**Kick-off: wheel drive for the new warehouse robot**

The mobile-robot group needs a brushless servo gearmotor, motor and gearbox in one unit, to drive one wheel. We expect to build 2,000 a year.

**Ratings.** 750 W at 3000 rpm from 48 V, geared 20:1. At the wheel: 150 rpm, 40 Nm continuous, 112 Nm for a few seconds. Size the gearing for 45 Nm steady. The wheel puts 900 N across the middle of the shaft.

**Electrical.** The robot's servo drive supplies 22 A, 66 A at peak. It wants A, B, Z at 2500 lines and U, V, W over RS-422, and a winding temperature.

**Fit.**
- Wheel end: pilot 80 h7 x 3, four 6.5 mm holes on a 100 mm circle; shaft 20 h7 x 40 with a 6 mm key and an M6 end thread.
- Depots stock 80-frame motors, so ours must interchange with them: pilot 70 h7 x 3, four M5 on a 90 mm circle, plain shaft 19 h6 x 35. The motor must come off with the gearbox still on the robot.
- Room, without loose cables: 270 mm behind the mounting face; from the axis, 50 mm to the sides and below, 60 mm above.
- Mass: 7.5 kg at most.

**Use.** Two shifts a day indoors, 0 to 40 °C, dust and mop water: IP54. 15,000 running hours without regreasing. Lost motion at the wheel, 20 arcmin at most. A dead robot must still be pushable; parking brakes are elsewhere on the vehicle.

**Cost.** Works cost of 450 euros at most.

**Means.** We are a medium-sized drive maker with turning, milling, grinding, gear cutting, broaching, presses, winding and assembly. Regular suppliers cover castings of all kinds, forgings, sintered parts, extrusions, mouldings, rubber, laser and sheet work, heat treatment, coating and circuit boards.

The designer's answer:

## What the wheel asks of the motor

750 W at 3000 rpm is 750 / 314 = 2.39 Nm. I allow 0.15 Nm for seals, bearings and grease, and 3 to 8% for the meshes. The wheel then gets (2.39 − 0.15) × 20 × 0.92 = 41 Nm at worst. That is a thin margin over 40, so I cannot afford a lossy gearbox.

## Getting 20:1 into a 100 mm wide space

| Option | Result at the brief's limits |
|---|---|
| Direct drive | 40 / 2.39 = 17 times the torque; with a 39 mm stack, about 650 mm long |
| Worm gear | The motor lies crosswise; at 90 mm long it overruns the 50 mm side limit |
| One planetary stage | The planets are 9 sun diameters across but stand only 8.7 apart, so three collide |
| Two planetary stages | Fits in line, and can be driven backwards |

I take two spur stages, 5:1 then 4:1. Both use a 72-tooth ring of module 0.9, so one broach form serves both. Putting 4:1 at the output gives a 24-tooth sun there. The tooth force at 45 Nm is 45 / (3 × 2 × 0.0216) = 347 N; with the stages swapped it would be 370 N on an 18-tooth sun.

Over the 20.6 mm face, the sun's flanks see 473 × √(2 × 347 / (21.6 × 20.6)) = 590 MPa, which calls for case-hardened suns and planets. The ring's hollow flank sees about 340 MPa, which tempered steel bears without hardening.

Ground teeth would cut the lost motion, but 20 arcmin does not need them. The cost aim settles it: suns and planets are hobbed slightly thin, to leave room for growth in the quench.

## Carrying 900 N at the wheel

Two 6205 bearings side by side, 15 mm apart, would load the front one with 900 × (34.5 + 15) / 15 = 2,970 N. I put the planets between the bearings instead: a 6205 in front and a 16008 behind, 56 mm apart. The loads fall to 1,450 and 550 N. With a 14 kN rating, the 6205 reaches (14 / 1.45)³ million turns, about 100,000 h at 150 rpm.

The 68 mm rear bearing cannot pass the rings' 63 mm tooth bore, so the gear body is split behind it into a long and a short ring. The rings are themselves the body, which saves a housing around them.

Shaft and planet cage are one piece. At 112 Nm the 20 mm shaft sees 71 MPa in torsion, before the keyway's effect, and the key presses on the hub with 11,200 N / (2.5 × 22 mm) = 204 MPa.

## A first stage that centres itself

A bearing for the first carrier would fight the gears over its centre. It floats instead: its sun finds the middle of three planets, so they share the load. Spur teeth give no end thrust. A bronze button in front and a hardened plate behind limit the float to 0.8 mm. The button's share is 0.6 mm, so side thrust from the wheel reaches the 6205's circlips first.

## A motor that unbolts from behind

The plain 19 mm shaft enters a slit hub, which a collar squeezes with one M5 screw. At 8 Nm the screw pulls about 8 kN. Even as a simple pinch that holds 2 × 0.12 × 8,000 × 0.0095 = 18 Nm, against 6.4 at the 58 A peak and 7.3 at 66 A. A plug in the adapter's side gives access to the screw.

## Torque from a 39 mm stack

The stator is 76 mm outside with a 46 mm bore. The banded rotor is 45 mm, which leaves a 0.5 mm gap. Rated torque asks for 2.39 / (2π × 0.0225² × 0.039) = 19 kPa of shear in the gap, normal for surface magnets. A 34 mm stack would fall just short: with magnets at 100 °C I estimate 2.29 Nm at 22 A, which is 719 W, and 39.4 Nm at the wheel at worst. At 39 mm it is 2.29 × 39 / 34 = 2.63 Nm. Twelve slots and ten poles allow a coil round each tooth, with heads under 6 mm; overlapping coils would need longer ones.

Each path carries 11 A through two 0.8 mm strands, or 11 A/mm². That is high, so the frame is shrunk onto the stack to carry the heat out.

For position, an optical encoder would do, but cost favours a magnet on the shaft end facing an angle chip. It fits under a 12.5 mm cover.

## Materials and processes at 2,000 a year

| Pieces | Material | Process and what it asks |
|---|---|---|
| Gearbox housings, adapter | aluminium 6061-T6 | Turned from bar, milled, anodised; walls too thick for sound die casting |
| Two rings | alloy steel 42CrMo4 | Turned from tempered tube, broached right through |
| Output shaft, input carrier, input shaft | alloy steel 42CrMo4 | Turned and milled; on the two shafts, seal tracks hardened and ground |
| Suns, planets | case-hardening steel 16MnCr5 | Hobbed, carburised, fits ground |
| Clamp collar, motor shaft | steel C45 | Turned, milled; motor shaft ground |
| Thrust washers; wear plate | spring steel | Stamped; laser cut |
| Thrust button | phosphor bronze | Turned |
| Balance rings, magnet holder | brass C360 | Turned; non-magnetic |
| Motor shields, rear cover | aluminium A380 | Die cast with draft; fits machined on the shields |
| Motor frame | aluminium 6063-T6 | Extruded with screw ways and channels, bored |
| Bearing cap | mild steel S235 | Laser cut, countersunk |
| Laminations | electrical steel M400-50A | Progressive die; 156 per motor |
| End insulators; cable cap and clamp | PBT-GF30; PA6-GF30 | Injection moulded |
| Grommet; gasket | rubber NBR | Moulded; die cut |
| Liners, insulating ring, label | PET | Die cut |
| Two boards | FR4 | Etched and populated |

Bearings, needle cages, pins, seals, circlips, screws, magnets, connectors and cables are bought.

## Cables that change without soldering

A 9 mm power cable and a 6 mm signal cable enter a cap on top. A rubber grommet seals them and a clamp takes the pull. The phases end in ring lugs on screw terminals, reached through a window in the rear shield. Encoder and thermistor leads have latching plugs.

## Order of assembly

1. Press the loaded output shaft into its bearing, backing the inner ring; add seal, long ring and rear bearing.
2. Add the floating carrier, short ring, wear plate, and the input housing with its shaft; then collar and adapter.
3. Wind the stator and drop it into the frame at 180 °C. Fit the rotor to the front shield, lower the frame over it, then add rear shield, leads, encoder and cover.
4. Slide the motor in, fit four screws, tighten the clamp and fit the plug. Service reverses this step, given 35 mm free behind.

Eight M5 screws hold the long ring. At 6 kN each, friction holds 8 × 6,000 × 0.12 × 0.0375 = 216 Nm against 112. Their heads notch the 80 mm pilot to keep the body slim; three quarters of its rim remain, which the robot group has yet to agree to.

## Check against the brief

| Target | Verdict |
|---|---|
| 750 W, 40 Nm continuous | To be tested. With magnets at 100 °C I estimate 2.63 Nm at 22 A: 825 W, a tenth in hand, and 45.6 Nm at worst. The back-EMF is 15% higher than with a 34 mm stack, so full speed on 48 V must be tested too |
| 112 Nm peak | To be tested; estimate 131 Nm hot at 66 A. The drive's peak is to be set to 58 A, for about 115 Nm, which spares the shaft and its key |
| 20:1, 150 rpm | Ratio met: 5 × 4. At 3000 rpm the back-EMF crests at about 825 / (22 × √3) × √2 = 31 V of 48, to be confirmed |
| Gearing for 45 Nm | Met: 590 MPa on case-hardened flanks that bear about 1,300; 340 on the ring, which bears about 650 |
| 900 N on the shaft | Met: 1,450 N on the 6205, so 100,000 h against 15,000; about 20 MPa bending in the shaft under that bearing, 60 with the circlip groove's notch, against some 350 in fatigue |
| Signals and temperature | Wired; the angle chip and RS-422 drivers aren't in the model yet, and must be chosen before accuracy is tested |
| Both flanges, motor exchange | Flange sizes met; the robot group has yet to agree to the notched pilot. Exchange open: drawing out the 35 mm shaft takes 248 + 35 = 283 mm, 13 past the room; the robot group must grant that in service, or the unit must shrink. Seal tracks leave 36 of 40 mm at 20 h7 and 31 of 35 at 19 h6; whether hubs clear them is to be asked |
| Room | Met: 248 of 270 mm behind the face; 45 of 50 to the sides and below, 53.7 of 60 above |
| 7.5 kg | Estimate 6.9 kg; first unit to be weighed |
| 20 arcmin | About 16 from tooth thinning and needle play; to be tested after the quench |
| Pushable when dead | Met: no self-locking gear; about 3 Nm of drag estimated at the wheel |
| IP54; 15,000 h | To be tested, once grease and seal life are worked out; lip seals, O-rings, gasket, grease for life |
| 450 euros | Not costed; every piece must be priced before release. Hobbed teeth, one ring form, rings as body and the magnetic encoder serve it |

The weak spots are continuous torque when hot, winding temperature, and how evenly the teeth grow in the quench. A heat balance at 40 °C has yet to show the winding below class F's 155 °C.

design.py (build123d, millimetres) builds the pieces and their assembly, and ends with product, the parts list, where each made piece names the folder of its shop programs. Its other words: bodies: what moves as one, the first standing still; joins: how the copies of a body hold; joints: a tree, each at 0 in the pose drawn; couples: gears, screws, belts and cables; cables: drawn only; order: each copy with the way it comes from, and how far; show: about six seconds of the product at work; stands: false if it is held, hung or bolted down; mounted: what a wall, door or bench holds; planet: wheels on a carrier; part_of: the larger machine; in_place: wound, tied or threaded where it sits; carries: the load of its use; yearly: how many are made in a year; spec: the ratings, loads, sizes and flows of such a product; drives: what moves each axis; tools: tool points with their payload. Part 1 of 3:

FILE: design.py
"""Brushless servo gearmotor: a 48 V, 750 W, 3000 rpm motor of the 80 frame on a two-stage 20:1 planetary gearbox.

Round pieces are built along their own z, which points from the output to the motor, with y up.
Names that end in _X are stations along the product's axis, from the face of the output flange.
A half section is a list of (diameter, z); a third number is a chamfer there or, if negative, a radius.
"""
import math

from build123d import *


# ---------------------------------------------------------------- fits
SLIP = 0.03  # spigots, off the shaft
TIGHT = 0.01  # k5 under a bearing
PRESS = 0.02
SHRINK = 0.1  # the frame goes on at 180 C, and still grips when the motor is hot
BOND = 0.04  # retaining compound
SEAL_GRIP = 0.2  # a lip seal's rubber rim, over its seat
LEAD = 0.5  # lead-in chamfer
MOUTH, CENTRE_LEAD = 0.3, 1  # lead-in of a reamed hole, and of a centre hole
REAM_STOCK, REAM_ROOM = 0.2, 0.6
RELIEF_W, RELIEF_DEPTH = 1.5, 0.25  # run-out for the wheel at a ground shoulder
EDGE = 0.2  # broken edge
DRAFT, CORE_DRAFT = 1, 2.5  # degrees
CAST_STOCK, CAST_R = 0.5, 0.8
M3_CLEAR, M3_SEAT, M5_CLEAR, M5_SEAT = 3.4, 5.8, 5.5, 9
M3_SINK = 6.8
PITCH = {2.5: 0.45, 3: 0.5, 5: 0.8, 6: 1, 10: 1}  # the M10 is a fine thread

# ---------------------------------------------------------------- gearbox, outside
FLANGE_SIDE, FLANGE_CORNER_D, FLANGE_T = 86, 116, 10
FLANGE_PCD, FLANGE_HOLE_D = 100, 6.5  # 90-series gearbox flange: pilot 80 h7, four holes on 100
PILOT_D, PILOT_L = 80, 3
BODY_D, NECK_R = 85.5, 1.5
OUT_HOUSING_L, OUT_RING_L, IN_RING_L, IN_HOUSING_L, ADAPTER_L = 28, 59, 23, 18, 30
COLLAR_D, FLARE_L, FLARE_R = 90, 11, 30
COLLAR_L, BLOCK_Z, BLOCK_CORNER_D, BLOCK_CHAMFER = 6, 7.5, 108, 3
PLUG_D, PLUG_L, PLUG_Z, CLAMP_OFFSET = 10, 8, 14, 14.5
SHAFT_D, SHAFT_L = 20, 40  # 20 h7 with a DIN 6885 key
KEY_W, KEY_L, KEY_DEPTH, KEY_START = 6, 28, 3.5, 4
AXIS_Z = COLLAR_D / 2
OUT_RING_X = OUT_HOUSING_L
IN_RING_X = OUT_RING_X + OUT_RING_L
IN_HOUSING_X = IN_RING_X + IN_RING_L
ADAPTER_X = IN_HOUSING_X + IN_HOUSING_L
MOTOR_X = ADAPTER_X + ADAPTER_L

# ---------------------------------------------------------------- gearbox, inside
SPIGOT_D, SPIGOT_L, SEAM = 82, 2, 0.15  # the spigots' ends bear, and sealant fills the seams outside them
RING_PCD, RING_START, FRONT_SCREWS, FRONT_SEAT_Z = 75, 22.5, 8, 7  # the seats notch the pilot
REAR_SCREWS, REAR_SEAT_DEPTH = 4, 5.5
FRONT_SCREW_L, REAR_SCREW_L, ADAPTER_SCREW_L, RING_TAP_DEPTH = 30, 45, 16, 11
DOWEL_D, DOWEL_L, LONG_DOWEL_L, DOWEL_DEPTH, DOWEL_CLEAR, DOWEL_ANGLE = 4, 10, 32, 5, 4.2, 0
# A gear maker grinds the hardened teeth; here they are hobbed thinner, by what the quench adds to them
MODULE, PRESSURE_ANGLE, RING_THINNING, IN_THINNING, OUT_THINNING = 0.9, 20, 0.025, 0.045, 0.035
NEEDLE_D, NEEDLE_L, NEEDLE_PLAY, IN_ROWS, OUT_ROWS = 1.5, 10, 0.01, 1, 2  # needle cages K 10 x 13 x 10
WASHER_D, WASHER_T, WASHER_SEAT, WASHER_PLAY, END_FLOAT = 16, 0.8, 0.3, 0.2, 0.2  # each washer lies in a recess of its planet
RING_TEETH, PLANETS = 72, 3
IN_SUN_TEETH, IN_PLANET_TEETH, IN_FACE = 18, 27, IN_ROWS * NEEDLE_L + 2 * WASHER_SEAT  # 5:1
OUT_SUN_TEETH, OUT_PLANET_TEETH, OUT_FACE = 24, 24, OUT_ROWS * NEEDLE_L + 2 * WASHER_SEAT  # 4:1
IN_RATIO, OUT_RATIO = 1 + RING_TEETH / IN_SUN_TEETH, 1 + RING_TEETH / OUT_SUN_TEETH
IN_ORBIT, OUT_ORBIT = MODULE * (IN_SUN_TEETH + IN_PLANET_TEETH) / 2, MODULE * (OUT_SUN_TEETH + OUT_PLANET_TEETH) / 2
RING_TIP_D, RING_ROOT_D = MODULE * (RING_TEETH - 2), MODULE * (RING_TEETH + 2.5)
PIN_D, PIN_HOLE_D, IN_PIN_L, OUT_PIN_L, PIN_SINK, PIN_VENT_D, PIN_WAY_D = 10, 9.98, 24, 32, 0.3, 6, 12.4
PLANET_BORE = PIN_D + TIGHT + 2 * NEEDLE_D + NEEDLE_PLAY
CAGE_D, CAGE_BORE, CHEEK_T, CAGE_WALLS, WINDOW_R = 61, 25, 9, 15.4, 4.2
IN_WINDOW_W, OUT_WINDOW_W = 32, 30
IN_CAGE_L, OUT_CAGE_L = IN_FACE + CAGE_WALLS, OUT_FACE + CAGE_WALLS
# Each sun's own teeth, topped, are its spline. Their ground tops are pressed in, and retaining compound fills and seals the rest.
SPLINE_D, SPLINE_BORE, SPLINE_L, SPLINE_PLAY = 22.4, 19.8, 8.5, 0.03
IN_SPLINE_D, IN_SPLINE_BORE, IN_SPLINE_L, IN_SUN_L = 17, 14.4, 12, 19.5
BUTTON_D, BUTTON_T, BUTTON_STEM_D, BUTTON_STEM_L = 14, 1.6, 8, 5
BUTTON_GAP = 0.6  # to the output sun: a thrust on the shaft meets the 6205's circlips before it reaches the floating carrier
WEAR_D, WEAR_BORE, WEAR_T, WEAR_NOTCH_W = SPIGOT_D - 0.3, 42, 1, 6
# The output planets run between the shaft's two bearings: the 6205 in front locates it, the 16008 behind the cage floats.
OUT_BEARING, CAGE_BEARING, IN_BEARING = (25, 52, 15), (40, 68, 9), (30, 55, 13)  # 6205, 16008, 6006
OUT_SEAL, IN_SEAL = (24, 47, 7), (35, 47, 7)
# Circlips: seat, groove diameter, thickness, groove width, radial width.
OUT_SHAFT_CLIP, CAGE_CLIP, IN_SHAFT_CLIP = (25, 23.9, 1.2, 1.3, 3), (40, 37.5, 1.75, 1.85, 4.4), (30, 28.6, 1.5, 1.6, 3.5)  # DIN 471
OUT_BORE_CLIP, IN_BORE_CLIP = (52, 55, 2, 2.15, 4.7), (55, 58, 2, 2.15, 5)  # DIN 472
TRACK_X, JOURNAL_X, SHOULDER_D, END_TAP_D, END_TAP_DEPTH = -4, 3.5, 31, 6, 16
FRONT_BEARING_X, OUT_STOP_D, CAGE_ROOM_D, CAGE_GAP = 7, 44, 63, 1
CAGE_SHOULDER_D, CAGE_SHOULDER_L, CAGE_HUB_L = 46, 1, 13.5
SHOULDER_X = FRONT_BEARING_X + OUT_BEARING[2]
OUT_CAGE_X = OUT_HOUSING_L + CAGE_GAP
OUT_CAGE_END_X = OUT_CAGE_X + OUT_CAGE_L
REAR_BEARING_X = OUT_CAGE_END_X + CAGE_SHOULDER_L
CAGE_CLIP_X, OUT_SHAFT_END_X = REAR_BEARING_X + CAGE_BEARING[2], REAR_BEARING_X + CAGE_HUB_L
WEAR_X = IN_HOUSING_X - SPIGOT_L - WEAR_T
IN_CAGE_X = WEAR_X - END_FLOAT - IN_CAGE_L
OUT_SUN_X = OUT_CAGE_X + CHEEK_T + END_FLOAT
OUT_SUN_L = IN_CAGE_X - OUT_SUN_X
IN_BEARING_Z, SEAL_SPIGOT_D, SEAL_STOP_D, BEARING_RELIEF_D = 3.5, 58, 43, 49
ADAPTER_PCD, ADAPTER_FLOOR, ADAPTER_TAP_DEPTH, MOTOR_TAP_DEPTH, SCALLOP_D = 68, 7, 10.5, 13, 10
MOTOR_SHAFT_D, MOTOR_SHAFT_L = 19, 35  # 19 h6 x 35, plain for the clamp
IN_SHAFT_NOSE, IN_SHAFT_L, HUB_D, HUB_L, HUB_SLIT, HUB_SLIT_L = 4, 40, 22, 13.5, 1.5, 13
IN_SHAFT_X = IN_HOUSING_X + IN_BEARING_Z - IN_SHAFT_NOSE
CLAMP_D, CLAMP_L, CLAMP_SLIT, CLAMP_SEAT, CLAMP_SCREW_L = 42, 12, 1.5, 7, 20
CLAMP_PIN, CLAMP_PIN_GAP, CLAMP_PIN_PLAY = (3, 10), 0.3, 0.2  # it keeps the slack collar on the hub, slit over slit
CLAMP_FLAT = MOTOR_SHAFT_D / 2 + CLAMP_PIN_GAP + CLAMP_PIN[1]
BALANCE_HOLE_D, BALANCE_HOLE_ANGLE = 6, 305  # with the flat, it makes up for the slit and the screw's seat
CLAMP_X = ADAPTER_X + PLUG_Z - CLAMP_L / 2

# ---------------------------------------------------------------- motor, outside
MOTOR_SIDE, MOTOR_CORNER_R, MOTOR_FLANGE_T, MOTOR_SCREW_L = 80, 6, 8, 20
MOTOR_PILOT_D, MOTOR_PILOT_L, MOTOR_PCD = 70, 3, 90  # 80-frame servo flange: pilot 70 h7, four holes on 90
FRAME_L, SHIELD_L, COVER_L, COVER_R = 61.5, 8, 12.5, 0.8
LOBE_Y, LOBE_R, CHANNEL_R = 26.5, 3.5, 6.5
RIB_START, RIB_PITCH, RIB_GROOVES, GROOVE_R = 14, 1.25, 7, 0.4
LABEL_L, LABEL_W, LABEL_T, LABEL_R = 39.5, 23, 0.1, 2
CAP_X, CAP_L, CAP_W, CAP_H, CAP_EAVE_H, CAP_TOP_W = 214.2, 30.2, 36, 12.5, 7.8, 16.5
CAP_FRONT_LEAN, CAP_REAR_LEAN, CAP_SIDE_LEAN, CAP_CORNER, CAP_EDGE_R = 19, 14, 8, 3, 0.6
CAP_SCREW_Z, CAP_SCREW_Y, CAP_SEAT_D, CAP_SEAT_H, CAP_SCREW_L = (9.7, 23.7), 13, 6, 5.5, 10
POWER_D, POWER_Y, SLEEVE_D, SIGNAL_D, SIGNAL_Y, CABLE_H = 9, -4.5, 10, 6, 4.5, 5.4
SPRING_WASHER, KNURLS, KNURL_DEPTH = (5.1, 9.2, 1.2), 36, 0.15
FRAME_X = MOTOR_X + MOTOR_FLANGE_T
SHIELD_X = FRAME_X + FRAME_L
COVER_X = SHIELD_X + SHIELD_L

# ---------------------------------------------------------------- motor, inside
STATOR_D, STATOR_BORE, SLOTS, SHEET_T, SHEETS, STACK_Z = 76, 46, 12, 0.5, 78, 17.2
STACK_L, STACK_X = SHEETS * SHEET_T, FRAME_X + STACK_Z
TOOTH_W, TOOTH_NECK, TOOTH_LIP, SLOT_MOUTH, SLOT_FLOOR, SLOT_R = 6, 24.8, 0.9, 2.4, 34.4, 0.6
STATOR_PIN, STATOR_PIN_X, STATOR_PIN_Y, STATOR_PIN_SINK, NOTCH_PLAY = (2, 4), CAP_X + 4.5, 9.8, 0.5, 0.2  # under the gasket, behind a tooth
NOTCH_W, NOTCH_FLOOR = STATOR_PIN[0] + NOTCH_PLAY, MOTOR_SIDE / 2 - STATOR_PIN_SINK - STATOR_PIN[1] - NOTCH_PLAY
PEG_D, PEG_HOLE_D, PEG_L, PEG_LEAD, PEG_PCD, LINER_T, LINER_START = 1, 1.2, 2.5, 0.3, 69.6, 0.25, 25.1  # slim pegs under the fence leave the teeth's roots their iron
SADDLE_T, FENCE_BORE, FENCE_D, FENCE_H, GUARD_R, GUARD_T, GUARD_W, GUARD_H = 1, 68.4, 70.8, 6.4, 23.6, 1.4, 9.5, 5
COIL_INNER, COIL_OUTER, NEEDLE_LANE, COIL_HEAD, TAIL_D, TAIL_R, TAIL_L = 25.1, 34.1, 2, 4.6, 1.7, 27, 8.6
POLES, CORE_APOTHEM, CORE_BORE, CORE_RIB, CORE_HOLE_D, CORE_HOLE_PCD, TAB_W, TAB_H = 10, 19.3, 22, 1.2, 4, 30, 4, 1.5
TAB_PLAY, MAGNET_W, MAGNET_T, BAND_T = 0.1, 11, 3, 0.2  # 0.5 air gap
BALANCE_D, BALANCE_T = 44, 2.5
DRIVE_BEARING, TAIL_BEARING, MOTOR_SEAL = (20, 47, 14), (15, 35, 11), (20, 28, 4)  # 6204, 6202
DRIVE_BEARING_Z, TAIL_BEARING_Z, ROTOR_COLLAR_D, TAIL_SHOULDER_D = 2.5, -2, 26, 19
FRAME_FRONT_BORE, FRAME_RAW_BORE, LIP_L, LIP_WALL = 75, 73.5, 3.5, 2.3
CORD, CORD_GROOVE_W, CORD_GROOVE_DEPTH, CORD_GROOVE_Z, FACE_GROOVE_W = 1, 1.3, 0.8, 0.9, 1.5
DRIVE_BOSS_D, DRIVE_WEB_Z, RETAINER_PCD, RETAINER_BOSS_D, RETAINER_SCREW_L = 54, 1.5, 55, 9, 8
RETAINER_D, RETAINER_BORE, RETAINER_T, RETAINER_TAP_DEPTH = 65, 41, 2.5, 7
TIE_X, TIE_Y, TIE_SCREW_L, TIE_SEAT_Z, COVER_SCREW_L, COVER_SEAT_DEPTH = 22.4, 35.9, 70, 3, 16, 3.5
TIE_WAY_D = 4  # the tie screws' ways through the frame stay as extruded
TAIL_BOSS_D, WEB_T, WAVE_GAP, TAIL_LIP_T, TAIL_LIP_BORE = 41, 2.2, 1.2, 1.5, 26
COVER_BORE, COVER_WALL, COVER_LIP_D, COVER_LIP_L, COVER_LIP_WALL = 73, 2, 72.5, 1.2, 1.5
REAR_LIP_L, REAR_LEAD = 4.8, 0.4  # the rear spigot has 2.7 of plain register ahead of its O-ring
REAR_CORD_D = STATOR_D - 2 * CORD  # one size of O-ring for the shield's spigot and its rear face
WINDOW_RADII, WINDOW_ANGLES, LEAD_SLOT_L, LEAD_SLOT_W, LEAD_SLOT_DEPTH, SLOT_BREAK = (21.8, 34.5), (37, 155), 25, 5, 10.5, 0.4
POST_D, POST_H, POST_PCD, POST_ANGLES, POST_TAP_DEPTH, BOARD_SCREW_L = 7, 6.2, 52, (15, 165, 270), 5.5, 6
EARTH_R, EARTH_ANGLE, EARTH_BOSS_H, EARTH_SCREW_L, TOOTHED_WASHER = 29.5, 190, 1.5, 5, (3.2, 6, 0.4)
LUG_T, LUG_L, BARREL_D, BARREL_BORE, BARREL_L, BARREL_Z = 0.8, 11, 3.9, 2.3, 5, 1.9  # DIN 46234 3-2.5
TERMINAL_D, TERMINAL_H, TERMINAL_SPIGOT, TERMINAL_SCREW_L, CAPTIVE_WASHER_T = 6, 1.3, (4.2, 1.4), 4, 0.5
TERMINAL_RADII, TERMINAL_ANGLES, PHASE_LUG_ANGLES = (29.5, 26, 26), (146, 120, 60), (55, 50, 130)  # U, V, W; each lug looks toward the lead slot
HOLDER_D, HOLDER_L, HOLDER_STEM_D, HOLDER_STEM_L, SENSOR_MAGNET = 10, 3, 8, 6, (6, 2.5)
BOARD_T, ENCODER_D, ENCODER_TOP, BOARD_HOLE_D, SOCKET_X, SOCKET_Y = 1.6, 64, 27, 2.7, 6, 24
RING_BOARD_D, RING_BOARD_BORE, TAIL_HOLE_D, TERMINAL_HOLE_D = 70, 44, 2, TERMINAL_SPIGOT[0] + 0.1
BEAD_T, BEAD_LEGS, BEAD_HOLE_D, BEAD_R, BEAD_ANGLE, BEAD_SINK = 1.9, 2, 0.8, 30, 30, 2  # the thermistor lies in a needle lane
SENSE_R, SENSE_ANGLE = 26.2, 90  # its socket, which looks toward the lead slot
CAP_WALL, CAP_BOSS_D, FOOT_W, FOOT_PLAY, GASKET_T, GASKET_SET = 2, 8, 5.2, 0.3, 1.5, 1.15
GROMMET_Z, GROMMET_W, GROMMET_SQUEEZE, GROMMET_GRIPS = 7.6, 22, 0.3, (0.3, 0.6)
JAW_X, JAW_L, JAW_FOOT_W, JAW_RIB_T, JAW_GAP, JAW_PLAY, JAW_GRIPS = 7.9, 4, 16.6, 1.6, 2, 0.2, (1.4, 1)  # each jacket is squeezed by a sixth
ROTOR_X = MOTOR_X - MOTOR_SHAFT_L
TAIL_BEARING_X = SHIELD_X + TAIL_BEARING_Z
ROTOR_END_X = TAIL_BEARING_X + TAIL_BEARING[2]
RING_BOARD_X = STACK_X + STACK_L + FENCE_H
TERMINAL_X, PHASE_LUG_X = RING_BOARD_X + BOARD_T, RING_BOARD_X + BOARD_T + TERMINAL_H
ENCODER_X, LUG_X = COVER_X + POST_H, COVER_X + EARTH_BOSS_H + TOOTHED_WASHER[2]


# ---------------------------------------------------------------- patterns and sketches
def polar(radius, degrees):
    return radius * math.cos(math.radians(degrees)), radius * math.sin(math.radians(degrees))


def circle_of(pcd, count, start=0):
    return [polar(pcd / 2, start + 360 * k / count) for k in range(count)]


def spun(point, degrees):
    c, s = polar(1, degrees)
    return point[0] * c - point[1] * s, point[0] * s + point[1] * c


FLANGE_HOLES, DOWEL_HOLES = circle_of(FLANGE_PCD, 4, 45), circle_of(RING_PCD, 1, DOWEL_ANGLE)
FRONT_HOLES, REAR_HOLES = circle_of(RING_PCD, FRONT_SCREWS, RING_START), circle_of(RING_PCD, REAR_SCREWS, RING_START)
ADAPTER_DOWEL = circle_of(RING_PCD, 1, 3 * RING_START)
ADAPTER_HOLES, MOTOR_HOLES = circle_of(ADAPTER_PCD, 4, 45), circle_of(MOTOR_PCD, 4, 45)
TIE_HOLES = [(sx * TIE_X, sy * TIE_Y) for sx, sy in ((1, 1), (-1, 1), (-1, -1), (1, -1))]
COVER_HOLES = [(y, x) for x, y in TIE_HOLES]
RETAINER_HOLES, POSTS, PEGS = circle_of(RETAINER_PCD, 3, 90), [polar(POST_PCD / 2, a) for a in POST_ANGLES], circle_of(PEG_PCD, 4, 45)
TOOTH_ANGLES = [(k + 0.5) * 360 / SLOTS for k in range(SLOTS)]
BEAD_HOLES, TERMINALS = [polar(BEAD_R + side * BEAD_LEGS / 2, BEAD_ANGLE) for side in (-1, 1)], [polar(r, a) for r, a in zip(TERMINAL_RADII, TERMINAL_ANGLES)]
EARTH_AT, LUG_ANGLE = polar(EARTH_R, EARTH_ANGLE), EARTH_ANGLE - 90
CAP_HOLES = [(z, side * CAP_SCREW_Y) for z in CAP_SCREW_Z for side in (-1, 1)]


def half_section(points):
    with BuildSketch(Plane.XZ) as sketch:
        Polygon(*[(p[0] / 2, p[1]) for p in points], align=None)
        for d, z, size in (p for p in points if len(p) == 3):
            corner = sketch.vertices().sort_by_distance((d / 2, z, 0))[0]
            chamfer(corner, size) if size > 0 else fillet(corner, -size)
    return sketch.sketch


def band(inner, outer, z0, z1):
    """The half section of a plain ring."""
    return [(inner, z0), (outer, z0), (outer, z1), (inner, z1)]


def revolved(points):
    with BuildPart() as part:
        revolve(half_section(points), Axis.Z)
    return part.part


def clip_groove(clip, z):
    """A circlip's groove in a bore."""
    return band(clip[0] - 1, clip[1], z, z + clip[3])


def cut_relief(journal_d, z):
    revolve(half_section(band(journal_d - 2 * RELIEF_DEPTH, journal_d + 1, z, z + RELIEF_W)), Axis.Z, mode=Mode.SUBTRACT)


def face_at(z, looks=1):
    """The face at z that looks along +z or -z, with x and y as the piece's."""
    return lambda x, y: Location((x, y, z), (0, 0, 0) if looks > 0 else (180, 0, 0))


def drill_point(d):
    """The height of a 140 degree point."""
    return d / 2 * math.tan(math.radians(20))


def drill(face, places, d, depth, point=False, lead=0):
    """Holes into a face, with a lead-in chamfer if one is given; a blind one ends in its drill's point."""
    mouth = [(d, -lead), (d + 2 * lead, 0)] if lead else [(d, 0)]
    with BuildPart() as tool:
        revolve(half_section([(0, -depth - point * drill_point(d)), (d, -depth), *mouth, (0, 0)]), Axis.Z)
    with Locations(*[face(*p) for p in places]):
        add(tool.part, mode=Mode.SUBTRACT)


def tap_blind(face, places, d, depth):
    """A thread of that depth in a core hole that goes three pitches deeper."""
    drill(face, places, d, depth)
    drill(face, places, d - PITCH[d], depth + 3 * PITCH[d], point=True)


def ream_blind(face, places, d, depth):
    """Reamed to that depth, in a hole that is drilled a little smaller and deeper."""
    drill(face, places, d, depth, lead=MOUTH)
    drill(face, places, d - REAM_STOCK, depth + REAM_ROOM, point=True)


def flank(teeth, root_d, tip_d, thinning, count):
    """Points (radius, degrees from the tooth's middle) up an involute flank."""
    pitch_r, angle = MODULE * teeth / 2, math.radians(PRESSURE_ANGLE)
    base_r = pitch_r * math.cos(angle)
    start = max(base_r, root_d / 2)
    radii = [start + (tip_d / 2 - start) * k / (count - 1) for k in range(count)]
    involute = lambda a: math.tan(a) - a
    half = (math.pi * MODULE / 2 - thinning) / (2 * pitch_r) + involute(angle)
    return [(r, math.degrees(half - involute(math.acos(min(base_r / r, 1))))) for r in radii]


def toothed(teeth, root_d, tip_d, thinning):
    """A gear's outline, with a tooth on +x."""
    (r0, a0), (r1, a1), (r2, a2) = flank(teeth, root_d, tip_d, thinning, 3)
    step = 360 / teeth
    with BuildSketch() as sketch:
        with BuildLine():
            for mid in (k * step for k in range(teeth)):
                for side in (-1, 1):
                    ThreePointArc(polar(r0, mid + side * a0), polar(r1, mid + side * a1), polar(r2, mid + side * a2))
                    if r0 > root_d / 2:
                        Line(polar(root_d / 2, mid + side * a0), polar(r0, mid + side * a0))
                RadiusArc(polar(r2, mid - a2), polar(r2, mid + a2), -r2)
                Line(polar(root_d / 2, mid + a0), polar(root_d / 2, mid + step - a0))
        make_face()
    return sketch.sketch


def tip_d(teeth):
    return MODULE * (teeth + 2)


def cut_teeth(teeth, thinning, length):
    with BuildSketch() as gaps:
        Circle(tip_d(teeth))
        add(toothed(teeth, MODULE * (teeth - 2.5), tip_d(teeth) + 0.2, thinning), mode=Mode.SUBTRACT)
    extrude(gaps.sketch, amount=length, dir=(0, 0, 1), mode=Mode.SUBTRACT)


RING_FORM = (RING_TEETH, RING_TIP_D - 0.2, RING_ROOT_D, -RING_THINNING)
SPLINE_FORM = (OUT_SUN_TEETH, SPLINE_BORE - 0.2, SPLINE_D, OUT_THINNING - SPLINE_PLAY)
IN_SPLINE_FORM = (IN_SUN_TEETH, IN_SPLINE_BORE - 0.2, IN_SPLINE_D, IN_THINNING - SPLINE_PLAY)


def cut_keyway(shaft_d, z, length):
    """DIN 6885 with a P9 width, on the -x side of a shaft."""
    with BuildSketch(Plane.YZ.offset(KEY_DEPTH - shaft_d / 2)) as keyway:
        with Locations((0, z + length / 2)):
            SlotOverall(length, KEY_W - PRESS, rotation=90)
    extrude(keyway.sketch, amount=-KEY_DEPTH, mode=Mode.SUBTRACT)


def cut_flats(side, z0, z1):
    with BuildSketch(Plane.XY.offset(z0)) as outside:
        Circle(side)
        Rectangle(side, side, mode=Mode.SUBTRACT)
    extrude(outside.sketch, amount=z1 - z0, mode=Mode.SUBTRACT)


# ---------------------------------------------------------------- gearbox housings
OUT_HOUSING = [
    (OUT_SEAL[1], -PILOT_L, LEAD), (PILOT_D - PRESS, -PILOT_L, LEAD), (PILOT_D - PRESS, 0), (FLANGE_CORNER_D, 0, EDGE),
    (FLANGE_CORNER_D, FLANGE_T, EDGE), (BODY_D, FLANGE_T, -NECK_R), (BODY_D, OUT_HOUSING_L - SEAM, EDGE), (SPIGOT_D - SLIP, OUT_HOUSING_L - SEAM),
    (SPIGOT_D - SLIP, OUT_HOUSING_L + SPIGOT_L, LEAD), (CAGE_ROOM_D, OUT_HOUSING_L + SPIGOT_L, EDGE), (CAGE_ROOM_D, OUT_HOUSING_L),
    (OUT_BEARING[1] - PRESS, OUT_HOUSING_L, LEAD), (OUT_BEARING[1] - PRESS, FRONT_BEARING_X), (OUT_STOP_D, FRONT_BEARING_X),
    (OUT_STOP_D, OUT_SEAL[2] - PILOT_L), (OUT_SEAL[1], OUT_SEAL[2] - PILOT_L)]


def make_output_housing():
    with BuildPart() as housing:
        revolve(half_section(OUT_HOUSING), Axis.Z)
        revolve(half_section(clip_groove(OUT_BORE_CLIP, SHOULDER_X)), Axis.Z, mode=Mode.SUBTRACT)
        cut_flats(FLANGE_SIDE, 0, FLANGE_T + NECK_R)
        front, end = face_at(-PILOT_L, -1), OUT_HOUSING_L + SPIGOT_L
        drill(face_at(FLANGE_T), FLANGE_HOLES, FLANGE_HOLE_D, FLANGE_T, lead=MOUTH)
        drill(front, FRONT_HOLES, M5_CLEAR, PILOT_L + end)
        drill(front, FRONT_HOLES, M5_SEAT, PILOT_L + FRONT_SEAT_Z)
        ream_blind(face_at(end), DOWEL_HOLES, DOWEL_D, DOWEL_DEPTH)
    return housing.part


def recess(z, depth, bore=RING_TIP_D):
    """The socket for a spigot in a ring's end at z, from the rim to the bore."""
    return [(BODY_D, z, EDGE), (SPIGOT_D, z, LEAD), (SPIGOT_D, z + depth), (bore, z + depth, LEAD)]


CAGE_SEAT_Z, IN_RING_FLOOR = OUT_CAGE_END_X - OUT_RING_X, WEAR_X - IN_RING_X
OUT_RING = recess(0, SPIGOT_L)[::-1] + recess(OUT_RING_L, -SPIGOT_L, CAGE_BEARING[1]) + [(CAGE_BEARING[1], CAGE_SEAT_Z), (RING_TIP_D, CAGE_SEAT_Z, LEAD)]
IN_RING = [(RING_TIP_D, -SPIGOT_L, LEAD), (SPIGOT_D - SLIP, -SPIGOT_L, LEAD), (SPIGOT_D - SLIP, SEAM), (BODY_D, SEAM, EDGE)] + recess(IN_RING_L, -SPIGOT_L - WEAR_T)


def make_output_ring():
    with BuildPart() as ring:
        revolve(half_section(OUT_RING), Axis.Z)
        extrude(toothed(*RING_FORM), amount=OUT_RING_L, both=True, mode=Mode.SUBTRACT)
        front, rear = face_at(SPIGOT_L, -1), face_at(OUT_RING_L - SPIGOT_L)
        tap_blind(front, FRONT_HOLES, 5, RING_TAP_DEPTH)
        tap_blind(rear, REAR_HOLES, 5, RING_TAP_DEPTH)
        drill(front, DOWEL_HOLES, DOWEL_CLEAR, DOWEL_DEPTH + 1, point=True, lead=MOUTH)
        ream_blind(rear, DOWEL_HOLES, DOWEL_D, DOWEL_DEPTH)
    return ring.part


def make_input_ring():
    with BuildPart() as ring:
        revolve(half_section(IN_RING), Axis.Z)
        extrude(toothed(*RING_FORM), amount=IN_RING_L, both=True, mode=Mode.SUBTRACT)
        rear = face_at(IN_RING_FLOOR)
        drill(rear, REAR_HOLES, M5_CLEAR, IN_RING_L)
        drill(rear, DOWEL_HOLES, DOWEL_CLEAR, IN_RING_L, lead=MOUTH)
    return ring.part


IN_BEARING_END = IN_BEARING_Z + IN_BEARING[2]
IN_HOUSING_END = IN_HOUSING_L + IN_SEAL[2]
IN_HOUSING = [
    (IN_BEARING[1], -SPIGOT_L, LEAD), (SPIGOT_D - SLIP, -SPIGOT_L, LEAD), (SPIGOT_D - SLIP, SEAM), (BODY_D, SEAM, EDGE), (COLLAR_D, FLARE_L, -FLARE_R),
    (COLLAR_D, IN_HOUSING_L, EDGE), (SEAL_SPIGOT_D - SLIP, IN_HOUSING_L), (SEAL_SPIGOT_D - SLIP, IN_HOUSING_END, LEAD),
    (IN_SEAL[1], IN_HOUSING_END, LEAD), (IN_SEAL[1], IN_HOUSING_L), (SEAL_STOP_D, IN_HOUSING_L), (SEAL_STOP_D, IN_BEARING_END + 0.5),
    (BEARING_RELIEF_D, IN_BEARING_END + 0.5), (BEARING_RELIEF_D, IN_BEARING_END), (IN_BEARING[1], IN_BEARING_END)]
IN_BORE_GROOVE_Z = IN_BEARING_Z - IN_BORE_CLIP[3]


def make_input_housing():
    with BuildPart() as housing:
        revolve(half_section(IN_HOUSING), Axis.Z)
        revolve(half_section(clip_groove(IN_BORE_CLIP, IN_BORE_GROOVE_Z)), Axis.Z, mode=Mode.SUBTRACT)
        rear = face_at(IN_HOUSING_L)
        drill(rear, REAR_HOLES, M5_CLEAR, IN_HOUSING_L + SPIGOT_L)
        drill(rear, REAR_HOLES, M5_SEAT, REAR_SEAT_DEPTH)
        ream_blind(rear, ADAPTER_DOWEL, DOWEL_D, DOWEL_DEPTH)
        drill(face_at(-SPIGOT_L, -1), DOWEL_HOLES, DOWEL_CLEAR, DOWEL_DEPTH, point=True, lead=MOUTH)
        tap_blind(rear, ADAPTER_HOLES, 5, ADAPTER_TAP_DEPTH)
    return housing.part


ADAPTER = [
    (SEAL_SPIGOT_D, 0, LEAD), (COLLAR_D, 0, EDGE), (COLLAR_D, BLOCK_Z, -NECK_R), (BLOCK_CORNER_D, BLOCK_Z, BLOCK_CHAMFER),
    (BLOCK_CORNER_D, ADAPTER_L, EDGE), (MOTOR_PILOT_D, ADAPTER_L, LEAD), (MOTOR_PILOT_D, ADAPTER_FLOOR), (SEAL_SPIGOT_D, ADAPTER_FLOOR, EDGE)]


def make_adapter():
    with BuildPart() as adapter:
        revolve(half_section(ADAPTER), Axis.Z)
        cut_flats(MOTOR_SIDE, COLLAR_L, ADAPTER_L)
        rear = face_at(ADAPTER_L)
        drill(rear, ADAPTER_HOLES, SCALLOP_D, ADAPTER_L - ADAPTER_FLOOR)
        drill(rear, ADAPTER_HOLES, M5_CLEAR, ADAPTER_L)
        tap_blind(rear, MOTOR_HOLES, 5, MOTOR_TAP_DEPTH)
        drill(face_at(0, -1), ADAPTER_DOWEL, DOWEL_CLEAR, DOWEL_DEPTH + 1, point=True, lead=MOUTH)
        with Locations(Plane((-MOTOR_SIDE / 2, CLAMP_OFFSET, PLUG_Z), z_dir=(-1, 0, 0))):  # the way to the clamp screw
            CounterSinkHole(PLUG_D / 2, PLUG_D / 2 + 0.3, depth=MOTOR_SIDE / 4, counter_sink_angle=90)
    return adapter.part


def wear_plate_outline():
    with BuildSketch() as outline:
        Circle(WEAR_D / 2)
        with PolarLocations((RING_PCD + WEAR_NOTCH_W) / 2, REAR_SCREWS, RING_START):
            SlotOverall(2 * WEAR_NOTCH_W, WEAR_NOTCH_W, mode=Mode.SUBTRACT)
    return outline.sketch


def make_wear_plate():
    """Hardened strip. The input ring's recess centres it, the long dowel clocks it, and the housing's spigot clamps it."""
    with BuildPart() as plate:
        extrude(wear_plate_outline(), amount=WEAR_T)
        drill(face_at(WEAR_T), [(0, 0)], WEAR_BORE, WEAR_T)
        drill(face_at(WEAR_T), DOWEL_HOLES, DOWEL_CLEAR, WEAR_T)
    return plate.part


# ---------------------------------------------------------------- gear train
def window_height(face):
    return face + 2 * (WASHER_T - WASHER_SEAT) + END_FLOAT


def cut_cage(z, face, width, orbit, pin_length):
    """Three planet windows in a cage that begins at z, and the pin holes, whose floors stop the pins."""
    for k in range(PLANETS):
        with BuildSketch(Plane.YZ.offset(window_floor(width))) as window:
            with Locations((0, z + CHEEK_T + window_height(face) / 2)):
                RectangleRounded(width, window_height(face), WINDOW_R)
        extrude(window.sketch.rotate(Axis.Z, 360 * k / PLANETS), amount=CAGE_D / 2, mode=Mode.SUBTRACT)
    rear, places = face_at(z + face + CAGE_WALLS), circle_of(2 * orbit, PLANETS)
    drill(rear, places, PIN_HOLE_D, PIN_SINK + pin_length - REAM_ROOM, lead=MOUTH)
    drill(rear, places, PIN_D - REAM_STOCK, PIN_SINK + pin_length)
    drill(rear, places, PIN_VENT_D, face + CAGE_WALLS)


def window_floor(width):
    """From the axis; neighbouring windows overlap there, so that no skin is left between them."""
    return width / 2 * math.tan(math.radians(30)) - 3


BUTTON_SEAT_X = OUT_SUN_X - BUTTON_GAP - BUTTON_T
OUT_SHAFT = [  # the seal's track is smaller than the bearing's bore, which passes it without touching
    (0, -SHAFT_L), (SHAFT_D - TIGHT, -SHAFT_L, 1), (SHAFT_D - TIGHT, TRACK_X), (OUT_SEAL[0], TRACK_X, 1), (OUT_SEAL[0], JOURNAL_X),
    (OUT_BEARING[0] + TIGHT, JOURNAL_X + 1), (OUT_BEARING[0] + TIGHT, SHOULDER_X), (SHOULDER_D, SHOULDER_X, EDGE), (SHOULDER_D, OUT_CAGE_X, -1),
    (CAGE_D, OUT_CAGE_X, LEAD), (CAGE_D, OUT_CAGE_END_X, LEAD), (CAGE_SHOULDER_D, OUT_CAGE_END_X), (CAGE_SHOULDER_D, REAR_BEARING_X, EDGE),
    (CAGE_BEARING[0] + TIGHT, REAR_BEARING_X), (CAGE_BEARING[0] + TIGHT, OUT_SHAFT_END_X, LEAD), (CAGE_BORE, OUT_SHAFT_END_X, LEAD),
    (CAGE_BORE, BUTTON_SEAT_X), (0, BUTTON_SEAT_X)]
OUT_SHAFT_GROOVE_Z = FRONT_BEARING_X - OUT_SHAFT_CLIP[3]


def make_output_shaft():
    with BuildPart() as shaft:
        revolve(half_section(OUT_SHAFT), Axis.Z)
        revolve(half_section(band(OUT_SHAFT_CLIP[1], SHOULDER_D, OUT_SHAFT_GROOVE_Z, FRONT_BEARING_X)), Axis.Z, mode=Mode.SUBTRACT)
        revolve(half_section(band(CAGE_CLIP[1], CAGE_SHOULDER_D, CAGE_CLIP_X, CAGE_CLIP_X + CAGE_CLIP[3])), Axis.Z, mode=Mode.SUBTRACT)
        cut_relief(OUT_BEARING[0], SHOULDER_X - RELIEF_W)
        cut_relief(CAGE_BEARING[0], REAR_BEARING_X)
        drill(face_at(OUT_SHAFT_END_X), circle_of(2 * OUT_ORBIT, PLANETS), PIN_WAY_D, OUT_SHAFT_END_X - OUT_CAGE_END_X)  # the pins' way past the hub
        cut_cage(OUT_CAGE_X, OUT_FACE, OUT_WINDOW_W, OUT_ORBIT, OUT_PIN_L)
        cut_keyway(SHAFT_D, KEY_START - SHAFT_L, KEY_L)
        ream_blind(face_at(BUTTON_SEAT_X), [(0, 0)], BUTTON_STEM_D, BUTTON_STEM_L + 1)
        tap_blind(face_at(-SHAFT_L, -1), [(0, 0)], END_TAP_D, END_TAP_DEPTH)
        drill(face_at(-SHAFT_L, -1), [(0, 0)], END_TAP_D, 2, lead=CENTRE_LEAD)
    return shaft.part


IN_CARRIER = [(SPLINE_BORE, 0, EDGE), (CAGE_D, 0, LEAD), (CAGE_D, IN_CAGE_L, LEAD), (CAGE_BORE, IN_CAGE_L, LEAD), (CAGE_BORE, CHEEK_T), (SPLINE_BORE, CHEEK_T)]
OUT_SUN_PHASE = 180 / OUT_SUN_TEETH


def make_input_carrier():
    with BuildPart() as carrier:
        revolve(half_section(IN_CARRIER), Axis.Z)
        extrude(toothed(*SPLINE_FORM).rotate(Axis.Z, OUT_SUN_PHASE), amount=CHEEK_T, both=True, mode=Mode.SUBTRACT)
        cut_cage(0, IN_FACE, IN_WINDOW_W, IN_ORBIT, IN_PIN_L)
    return carrier.part


def planet_section(teeth, face):
    seat_d = WASHER_D + WASHER_PLAY
    return [(PLANET_BORE, WASHER_SEAT, EDGE), (seat_d, WASHER_SEAT), (seat_d, 0), (tip_d(teeth), 0, 0.3), (tip_d(teeth), face, 0.3),
            (seat_d, face), (seat_d, face - WASHER_SEAT), (PLANET_BORE, face - WASHER_SEAT, EDGE)]


def planet(teeth, thinning, face):
    with BuildPart() as gear:
        revolve(half_section(planet_section(teeth, face)), Axis.Z)
        cut_teeth(teeth, thinning, face)
    return gear.part


def make_input_planet():
    return planet(IN_PLANET_TEETH, IN_THINNING, IN_FACE)


def make_output_planet():
    return planet(OUT_PLANET_TEETH, OUT_THINNING, OUT_FACE)


def sun_section(teeth, length, spline_d, spline_length):
    return [(0, 0), (tip_d(teeth), 0, LEAD), (tip_d(teeth), length), (spline_d + PRESS, length),
            (spline_d + PRESS, length + spline_length, LEAD), (0, length + spline_length)]


OUT_SUN = sun_section(OUT_SUN_TEETH, OUT_SUN_L, SPLINE_D, SPLINE_L)
IN_SUN = sun_section(IN_SUN_TEETH, IN_SUN_L, IN_SPLINE_D, IN_SPLINE_L)


def make_output_sun():
    with BuildPart() as sun:
        revolve(half_section(OUT_SUN), Axis.Z)
        cut_teeth(OUT_SUN_TEETH, OUT_THINNING, OUT_SUN_L + SPLINE_L)
    return sun.part


def make_input_sun():
    with BuildPart() as sun:
        revolve(half_section(IN_SUN), Axis.Z)
        cut_teeth(IN_SUN_TEETH, IN_THINNING, IN_SUN_L + IN_SPLINE_L)
    return sun.part


WASHER_BORE = PIN_D + WASHER_PLAY


def make_thrust_washer():
    with BuildPart() as washer:
        revolve(half_section(band(WASHER_BORE, WASHER_D, 0, WASHER_T)), Axis.Z)
    return washer.part


BUTTON = [(0, -BUTTON_STEM_L), (BUTTON_STEM_D + 2 * PRESS, -BUTTON_STEM_L, LEAD), (BUTTON_STEM_D + 2 * PRESS, 0), (BUTTON_D, 0), (BUTTON_D, BUTTON_T, LEAD), (0, BUTTON_T)]


def make_thrust_button():
    with BuildPart() as button:
        revolve(half_section(BUTTON), Axis.Z)
    return button.part


IN_SHAFT_SHOULDER, SOCKET_FLOOR = IN_SHAFT_NOSE + IN_BEARING[2], IN_SPLINE_L + 0.5
IN_SHAFT = [
    (IN_SPLINE_BORE, 0, LEAD), (IN_BEARING[0] + TIGHT, 0, LEAD), (IN_BEARING[0] + TIGHT, IN_SHAFT_SHOULDER), (IN_SEAL[0], IN_SHAFT_SHOULDER, EDGE),
    (IN_SEAL[0], IN_SHAFT_L - HUB_L, 1), (HUB_D - PRESS, IN_SHAFT_L - HUB_L, -LEAD), (HUB_D - PRESS, IN_SHAFT_L, 0.3),
    (MOTOR_SHAFT_D, IN_SHAFT_L, LEAD), (MOTOR_SHAFT_D, SOCKET_FLOOR), (IN_SPLINE_BORE, SOCKET_FLOOR)]
IN_SHAFT_GROOVE_Z, HUB_PIN_Z = IN_SHAFT_NOSE - IN_SHAFT_CLIP[3], ADAPTER_X + PLUG_Z - IN_SHAFT_X


def make_input_shaft():
    with BuildPart() as shaft:
        revolve(half_section(IN_SHAFT), Axis.Z)
        revolve(half_section(band(IN_SHAFT_CLIP[1], IN_SEAL[0], IN_SHAFT_GROOVE_Z, IN_SHAFT_NOSE)), Axis.Z, mode=Mode.SUBTRACT)
        cut_relief(IN_BEARING[0], IN_SHAFT_SHOULDER - RELIEF_W)
        with Locations((0, 0, IN_SHAFT_L)):
            Box(2 * HUB_D, HUB_SLIT, 2 * HUB_SLIT_L, mode=Mode.SUBTRACT)
        extrude(toothed(*IN_SPLINE_FORM), amount=SOCKET_FLOOR, both=True, mode=Mode.SUBTRACT)
        with Locations(Plane((-HUB_D / 2, 0, HUB_PIN_Z), z_dir=(-1, 0, 0))):
            Hole((CLAMP_PIN[0] + CLAMP_PIN_PLAY) / 2, depth=HUB_D / 4)
    return shaft.part


CLAMP = [(HUB_D, 0, LEAD), (CLAMP_D, 0, LEAD), (CLAMP_D, CLAMP_L, LEAD), (HUB_D, CLAMP_L, LEAD)]
CLAMP_HOLE_D, CLAMP_SEAT_D = 5.3, M5_SEAT
BALANCE_HOLE = polar((HUB_D + CLAMP_D) / 4, BALANCE_HOLE_ANGLE)


def make_clamp_collar():
    with BuildPart() as collar:
        revolve(half_section(CLAMP), Axis.Z)
        Box(CLAMP_SLIT, CLAMP_D, 3 * CLAMP_L, align=(Align.CENTER, Align.MIN, Align.CENTER), mode=Mode.SUBTRACT)
        side = lambda y, z: Plane((-CLAMP_D / 2, y, z), z_dir=(-1, 0, 0)).location
        for d, depth in ((CLAMP_HOLE_D, CLAMP_D / 2), (5, CLAMP_D)):
            drill(side, [(CLAMP_OFFSET, CLAMP_L / 2)], d, depth)
        with BuildSketch(Plane.YZ.offset(-CLAMP_SEAT)):  # the head's seat is open to the rim
            with Locations((CLAMP_OFFSET + CLAMP_SEAT_D / 2, CLAMP_L / 2)):
                SlotOverall(2 * CLAMP_SEAT_D, CLAMP_SEAT_D)
        extrude(amount=-CLAMP_D / 2, mode=Mode.SUBTRACT)
        with Locations(Plane((0, -CLAMP_FLAT, CLAMP_L / 2), z_dir=(0, -1, 0))):
            Box(CLAMP_D, CLAMP_D, CLAMP_L, align=(Align.CENTER, Align.CENTER, Align.MIN), mode=Mode.SUBTRACT)
            Hole(CLAMP_PIN[0] / 2, depth=CLAMP_D / 2)
        drill(face_at(CLAMP_L), [BALANCE_HOLE], BALANCE_HOLE_D, CLAMP_L)
    return collar.part

# ---------------------------------------------------------------- motor housing
def motor_outline():
    """The square with a rounded channel for the mounting screw in each corner."""
    half = MOTOR_SIDE / 2
    with BuildSketch() as outline:
        Rectangle(MOTOR_SIDE, MOTOR_SIDE)
        with GridLocations(MOTOR_SIDE, MOTOR_SIDE, 2, 2):
            RectangleRounded(2 * (half - LOBE_Y), 2 * (half - LOBE_Y), CHANNEL_R, mode=Mode.SUBTRACT)
        fillet([v for v in outline.vertices() if max(abs(v.X), abs(v.Y)) > half - 0.01], LOBE_R)
    return outline.sketch


def frame_section():
    """The extrusion, with two bands of fine ribs on each side."""
    with BuildSketch() as section:
        add(motor_outline())
        with Locations(*[(sx * MOTOR_SIDE / 2, sy * (RIB_START + k * RIB_PITCH)) for sx in (-1, 1) for sy in (-1, 1) for k in range(RIB_GROOVES)]):
            Circle(GROOVE_R, mode=Mode.SUBTRACT)
        with Locations(*TIE_HOLES):
            Circle(TIE_WAY_D / 2, mode=Mode.SUBTRACT)
        Circle(FRAME_RAW_BORE / 2, mode=Mode.SUBTRACT)
    return section.sketch


FRAME_BORE = [(0, 0), (FRAME_FRONT_BORE + 2 * LEAD, 0), (FRAME_FRONT_BORE, LEAD), (FRAME_FRONT_BORE, STACK_Z), (STATOR_D, STACK_Z),
              (STATOR_D, FRAME_L - REAR_LEAD), (STATOR_D + 2 * REAR_LEAD, FRAME_L), (0, FRAME_L)]
FRAME_TAP_Z, COVER_TAP_Z = CAP_X + CAP_SCREW_Z[0] - FRAME_X, CAP_X + CAP_SCREW_Z[1] - COVER_X


def top_face(x, z):
    return Plane((x, MOTOR_SIDE / 2, z), z_dir=(0, 1, 0)).location


def make_frame():
    with BuildPart() as frame:
        extrude(frame_section(), amount=FRAME_L)
        revolve(half_section(FRAME_BORE), Axis.Z, mode=Mode.SUBTRACT)
        drill(top_face, [(side * CAP_SCREW_Y, FRAME_TAP_Z) for side in (-1, 1)], 3, 8)
        drill(top_face, [(STATOR_PIN_Y, STATOR_PIN_X - FRAME_X)], STATOR_PIN[0], 8)
    return frame.part


def lean(height, draft=DRAFT):
    """What the draft takes off a diameter over that height."""
    return 2 * height * math.tan(math.radians(draft))


def cone(d, z0, z1):
    """The half section of a spigot or pin that is d across at z0 and narrows toward z1."""
    return [(0, z0), (d, z0), (d - lean(abs(z1 - z0)), z1), (0, z1)]


def core(d, z0, z1):
    """The same for a cast hollow, with a round corner at its floor."""
    return [(0, z0), (d, z0), (d - lean(abs(z1 - z0), CORE_DRAFT), z1, -CAST_R), (0, z1)]


def boss(d, z0, z1):
    """The same for a cast boss, which blends into the web at z0."""
    foot, sunk = d + 3 * CAST_R, z0 - math.copysign(CAST_STOCK, z1 - z0)
    return [(0, sunk), (foot, sunk), (foot, z0), (d, z0, -CAST_R), (d - lean(abs(z1 - z0), CORE_DRAFT), z1), (0, z1)]


def add_posts(places, d, z0, z1):
    with BuildPart() as post:
        revolve(half_section(boss(d, z0, z1)), Axis.Z)
    with Locations(*places):
        add(post.part)


DRIVE_BOSS_END = DRIVE_BEARING_Z + DRIVE_BEARING[2]
FRONT_LIP_END = MOTOR_FLANGE_T + LIP_L
SEAL_FLOOR_Z, MOTOR_SEAL_STOP_D, DRIVE_RELIEF_Z = MOTOR_SEAL[2] - MOTOR_PILOT_L, MOTOR_SEAL[1] - 3, DRIVE_BEARING_Z - 0.4
FRONT_SHIELD = [  # as turned
    (MOTOR_SEAL[1], -MOTOR_PILOT_L, LEAD), (MOTOR_PILOT_D - SLIP, -MOTOR_PILOT_L, LEAD), (MOTOR_PILOT_D - SLIP, 0), (1.5 * MOTOR_SIDE, 0),
    (1.5 * MOTOR_SIDE, MOTOR_FLANGE_T), (FRAME_FRONT_BORE - SLIP, MOTOR_FLANGE_T), (FRAME_FRONT_BORE - SLIP, FRONT_LIP_END, LEAD),
    (RETAINER_PCD + RETAINER_BOSS_D + 2, FRONT_LIP_END), (RETAINER_PCD + RETAINER_BOSS_D + 2, DRIVE_BOSS_END), (DRIVE_BEARING[1], DRIVE_BOSS_END, LEAD),
    (DRIVE_BEARING[1], DRIVE_BEARING_Z), (RETAINER_BORE, DRIVE_BEARING_Z), (RETAINER_BORE, DRIVE_RELIEF_Z), (MOTOR_SEAL_STOP_D, DRIVE_RELIEF_Z),
    (MOTOR_SEAL_STOP_D, SEAL_FLOOR_Z), (MOTOR_SEAL[1], SEAL_FLOOR_Z)]
FRONT_CORD_Z = MOTOR_FLANGE_T + CORD_GROOVE_Z


def front_shield_casting():
    s = CAST_STOCK
    with BuildPart() as casting:
        with BuildSketch(Plane.XY.offset(-s)):
            RectangleRounded(MOTOR_SIDE, MOTOR_SIDE, MOTOR_CORNER_R)
        extrude(amount=MOTOR_FLANGE_T + 2 * s, taper=DRAFT)
        revolve(half_section(cone(MOTOR_PILOT_D + 3 * s, -s, -MOTOR_PILOT_L - s)), Axis.Z)
        revolve(half_section(cone(FRAME_FRONT_BORE + 3 * s, MOTOR_FLANGE_T, FRONT_LIP_END + s)), Axis.Z)
        revolve(half_section(core(FRAME_FRONT_BORE - 2 * LIP_WALL, FRONT_LIP_END + s, DRIVE_WEB_Z)), Axis.Z, mode=Mode.SUBTRACT)
        revolve(half_section(boss(DRIVE_BOSS_D, DRIVE_WEB_Z, DRIVE_BOSS_END + s)), Axis.Z)
        add_posts(RETAINER_HOLES, RETAINER_BOSS_D, DRIVE_WEB_Z, DRIVE_BOSS_END + s)
        revolve(half_section(core(DRIVE_BEARING[1] - s, DRIVE_BOSS_END + s, DRIVE_BEARING_Z + s)), Axis.Z, mode=Mode.SUBTRACT)
        revolve(half_section(cone(MOTOR_SEAL_STOP_D - 3 * s, DRIVE_BEARING_Z + s, SEAL_FLOOR_Z - s)), Axis.Z, mode=Mode.SUBTRACT)
        revolve(half_section(core(MOTOR_SEAL[1] - s, -MOTOR_PILOT_L - s, SEAL_FLOOR_Z - s)), Axis.Z, mode=Mode.SUBTRACT)
    return casting.part


def make_front_shield():
    with BuildPart() as shield:
        add(front_shield_casting())
        revolve(half_section(FRONT_SHIELD), Axis.Z, mode=Mode.INTERSECT)
        revolve(half_section(band(FRAME_FRONT_BORE - 2 * CORD_GROOVE_DEPTH, MOTOR_SIDE, FRONT_CORD_Z, FRONT_CORD_Z + CORD_GROOVE_W)), Axis.Z, mode=Mode.SUBTRACT)
        front = face_at(-MOTOR_PILOT_L, -1)
        drill(front, MOTOR_HOLES, M5_CLEAR, MOTOR_PILOT_L + MOTOR_FLANGE_T)
        drill(front, TIE_HOLES, 3, MOTOR_PILOT_L + MOTOR_FLANGE_T)
        tap_blind(face_at(DRIVE_BOSS_END), RETAINER_HOLES, 3, RETAINER_TAP_DEPTH)
    return shield.part


def make_bearing_cap():
    with BuildPart() as cap:
        revolve(half_section(band(RETAINER_BORE, RETAINER_D, 0, RETAINER_T)), Axis.Z)
        drill(face_at(RETAINER_T), RETAINER_HOLES, M3_CLEAR, RETAINER_T, lead=(M3_SINK - M3_CLEAR) / 2)
    return cap.part


TAIL_SEAT_END = TAIL_BEARING_Z + TAIL_BEARING[2] + WAVE_GAP
TAIL_BOSS_END, WEB_Z = TAIL_SEAT_END + TAIL_LIP_T, SHIELD_L - WEB_T
REAR_SHIELD = [  # as turned
    (TAIL_BEARING[1], TAIL_BEARING_Z, LEAD), (TAIL_BOSS_D + 4, TAIL_BEARING_Z), (TAIL_BOSS_D + 4, -REAR_LIP_L), (STATOR_D - SLIP, -REAR_LIP_L, MOUTH),
    (STATOR_D - SLIP, 0), (1.5 * MOTOR_SIDE, 0), (1.5 * MOTOR_SIDE, SHIELD_L + POST_H), (TAIL_LIP_BORE, SHIELD_L + POST_H),
    (TAIL_LIP_BORE, TAIL_SEAT_END), (TAIL_BEARING[1], TAIL_SEAT_END)]
REAR_CORD_Z = -LEAD - CORD_GROOVE_W


def window_wedge():
    """The angle within which the terminals and the thermistor's socket stand."""
    first, last = WINDOW_ANGLES
    with BuildSketch() as wedge:
        Polygon((0, 0), *[polar(MOTOR_SIDE, a) for a in (first, (first + last) / 2, last)], align=None)
    return wedge.sketch


def lead_window():
    with BuildSketch() as window:
        Circle(WINDOW_RADII[1])
        Circle(WINDOW_RADII[0], mode=Mode.SUBTRACT)
        add(window_wedge(), mode=Mode.INTERSECT)
        fillet(window.vertices(), 2)
    return window.sketch


def rear_shield_casting():
    s = CAST_STOCK
    with BuildPart() as casting:
        extrude(motor_outline().moved(Pos(0, 0, SHIELD_L)), amount=-SHIELD_L - s, taper=DRAFT)
        revolve(half_section(cone(STATOR_D + 3 * s, 0, -REAR_LIP_L - s)), Axis.Z)
        revolve(half_section(core(STATOR_D - 2 * LIP_WALL + s, -REAR_LIP_L - s, WEB_Z)), Axis.Z, mode=Mode.SUBTRACT)
        revolve(half_section(boss(TAIL_BOSS_D, WEB_Z, TAIL_BEARING_Z - s)), Axis.Z)
        revolve(half_section(boss(TAIL_BOSS_D, SHIELD_L, TAIL_BOSS_END)), Axis.Z)
        revolve(half_section(band(COVER_LIP_D - 2 * COVER_LIP_WALL, COVER_LIP_D, SHIELD_L, SHIELD_L + COVER_LIP_L)), Axis.Z)
        add_posts(POSTS, POST_D, SHIELD_L, SHIELD_L + POST_H)
        add_posts([EARTH_AT], POST_D, SHIELD_L, SHIELD_L + EARTH_BOSS_H)
        revolve(half_section(core(TAIL_BEARING[1] - s, TAIL_BEARING_Z - s, TAIL_SEAT_END - s)), Axis.Z, mode=Mode.SUBTRACT)
        revolve(half_section(cone(TAIL_LIP_BORE - 2 * s, TAIL_SEAT_END - s, TAIL_BOSS_END)), Axis.Z, mode=Mode.SUBTRACT)
        extrude(lead_window().moved(Pos(0, 0, WEB_Z)), amount=WEB_T, mode=Mode.SUBTRACT)
    return casting.part


def make_rear_shield():
    with BuildPart() as shield:
        add(rear_shield_casting())
        revolve(half_section(REAR_SHIELD), Axis.Z, mode=Mode.INTERSECT)
        revolve(half_section(band(STATOR_D - 2 * CORD_GROOVE_DEPTH, MOTOR_SIDE, REAR_CORD_Z, REAR_CORD_Z + CORD_GROOVE_W)), Axis.Z, mode=Mode.SUBTRACT)
        revolve(half_section(band(REAR_CORD_D, REAR_CORD_D + 2 * FACE_GROOVE_W, SHIELD_L - CORD_GROOVE_DEPTH, SHIELD_L)), Axis.Z, mode=Mode.SUBTRACT)
        rear = face_at(SHIELD_L)
        drill(rear, TIE_HOLES, M3_CLEAR, SHIELD_L)
        drill(rear, TIE_HOLES, M3_SEAT, SHIELD_L - TIE_SEAT_Z)
        drill(rear, COVER_HOLES, 3, SHIELD_L)
        tap_blind(face_at(SHIELD_L + POST_H), POSTS, 2.5, POST_TAP_DEPTH)
        drill(face_at(SHIELD_L + EARTH_BOSS_H), [EARTH_AT], 3, EARTH_BOSS_H + WEB_T)
        for flare, depth, taper in ((0, LEAD_SLOT_DEPTH, 0), (2 * SLOT_BREAK, SLOT_BREAK, 45)):  # the leads' way in from the cap, and its broken edge
            with BuildSketch(Plane.XZ.offset(-MOTOR_SIDE / 2)):
                with Locations((0, SHIELD_L / 2)):
                    SlotOverall(LEAD_SLOT_L + flare, LEAD_SLOT_W + flare)
            extrude(amount=depth, taper=taper, mode=Mode.SUBTRACT)
    return shield.part


def rear_cover_casting():
    with BuildPart() as casting:
        extrude(motor_outline(), amount=COVER_L, taper=DRAFT)
        fillet(casting.faces().sort_by(Axis.Z)[-1].edges(), COVER_R)
        revolve(half_section(core(COVER_BORE, 0, COVER_L - COVER_WALL)), Axis.Z, mode=Mode.SUBTRACT)
    return casting.part
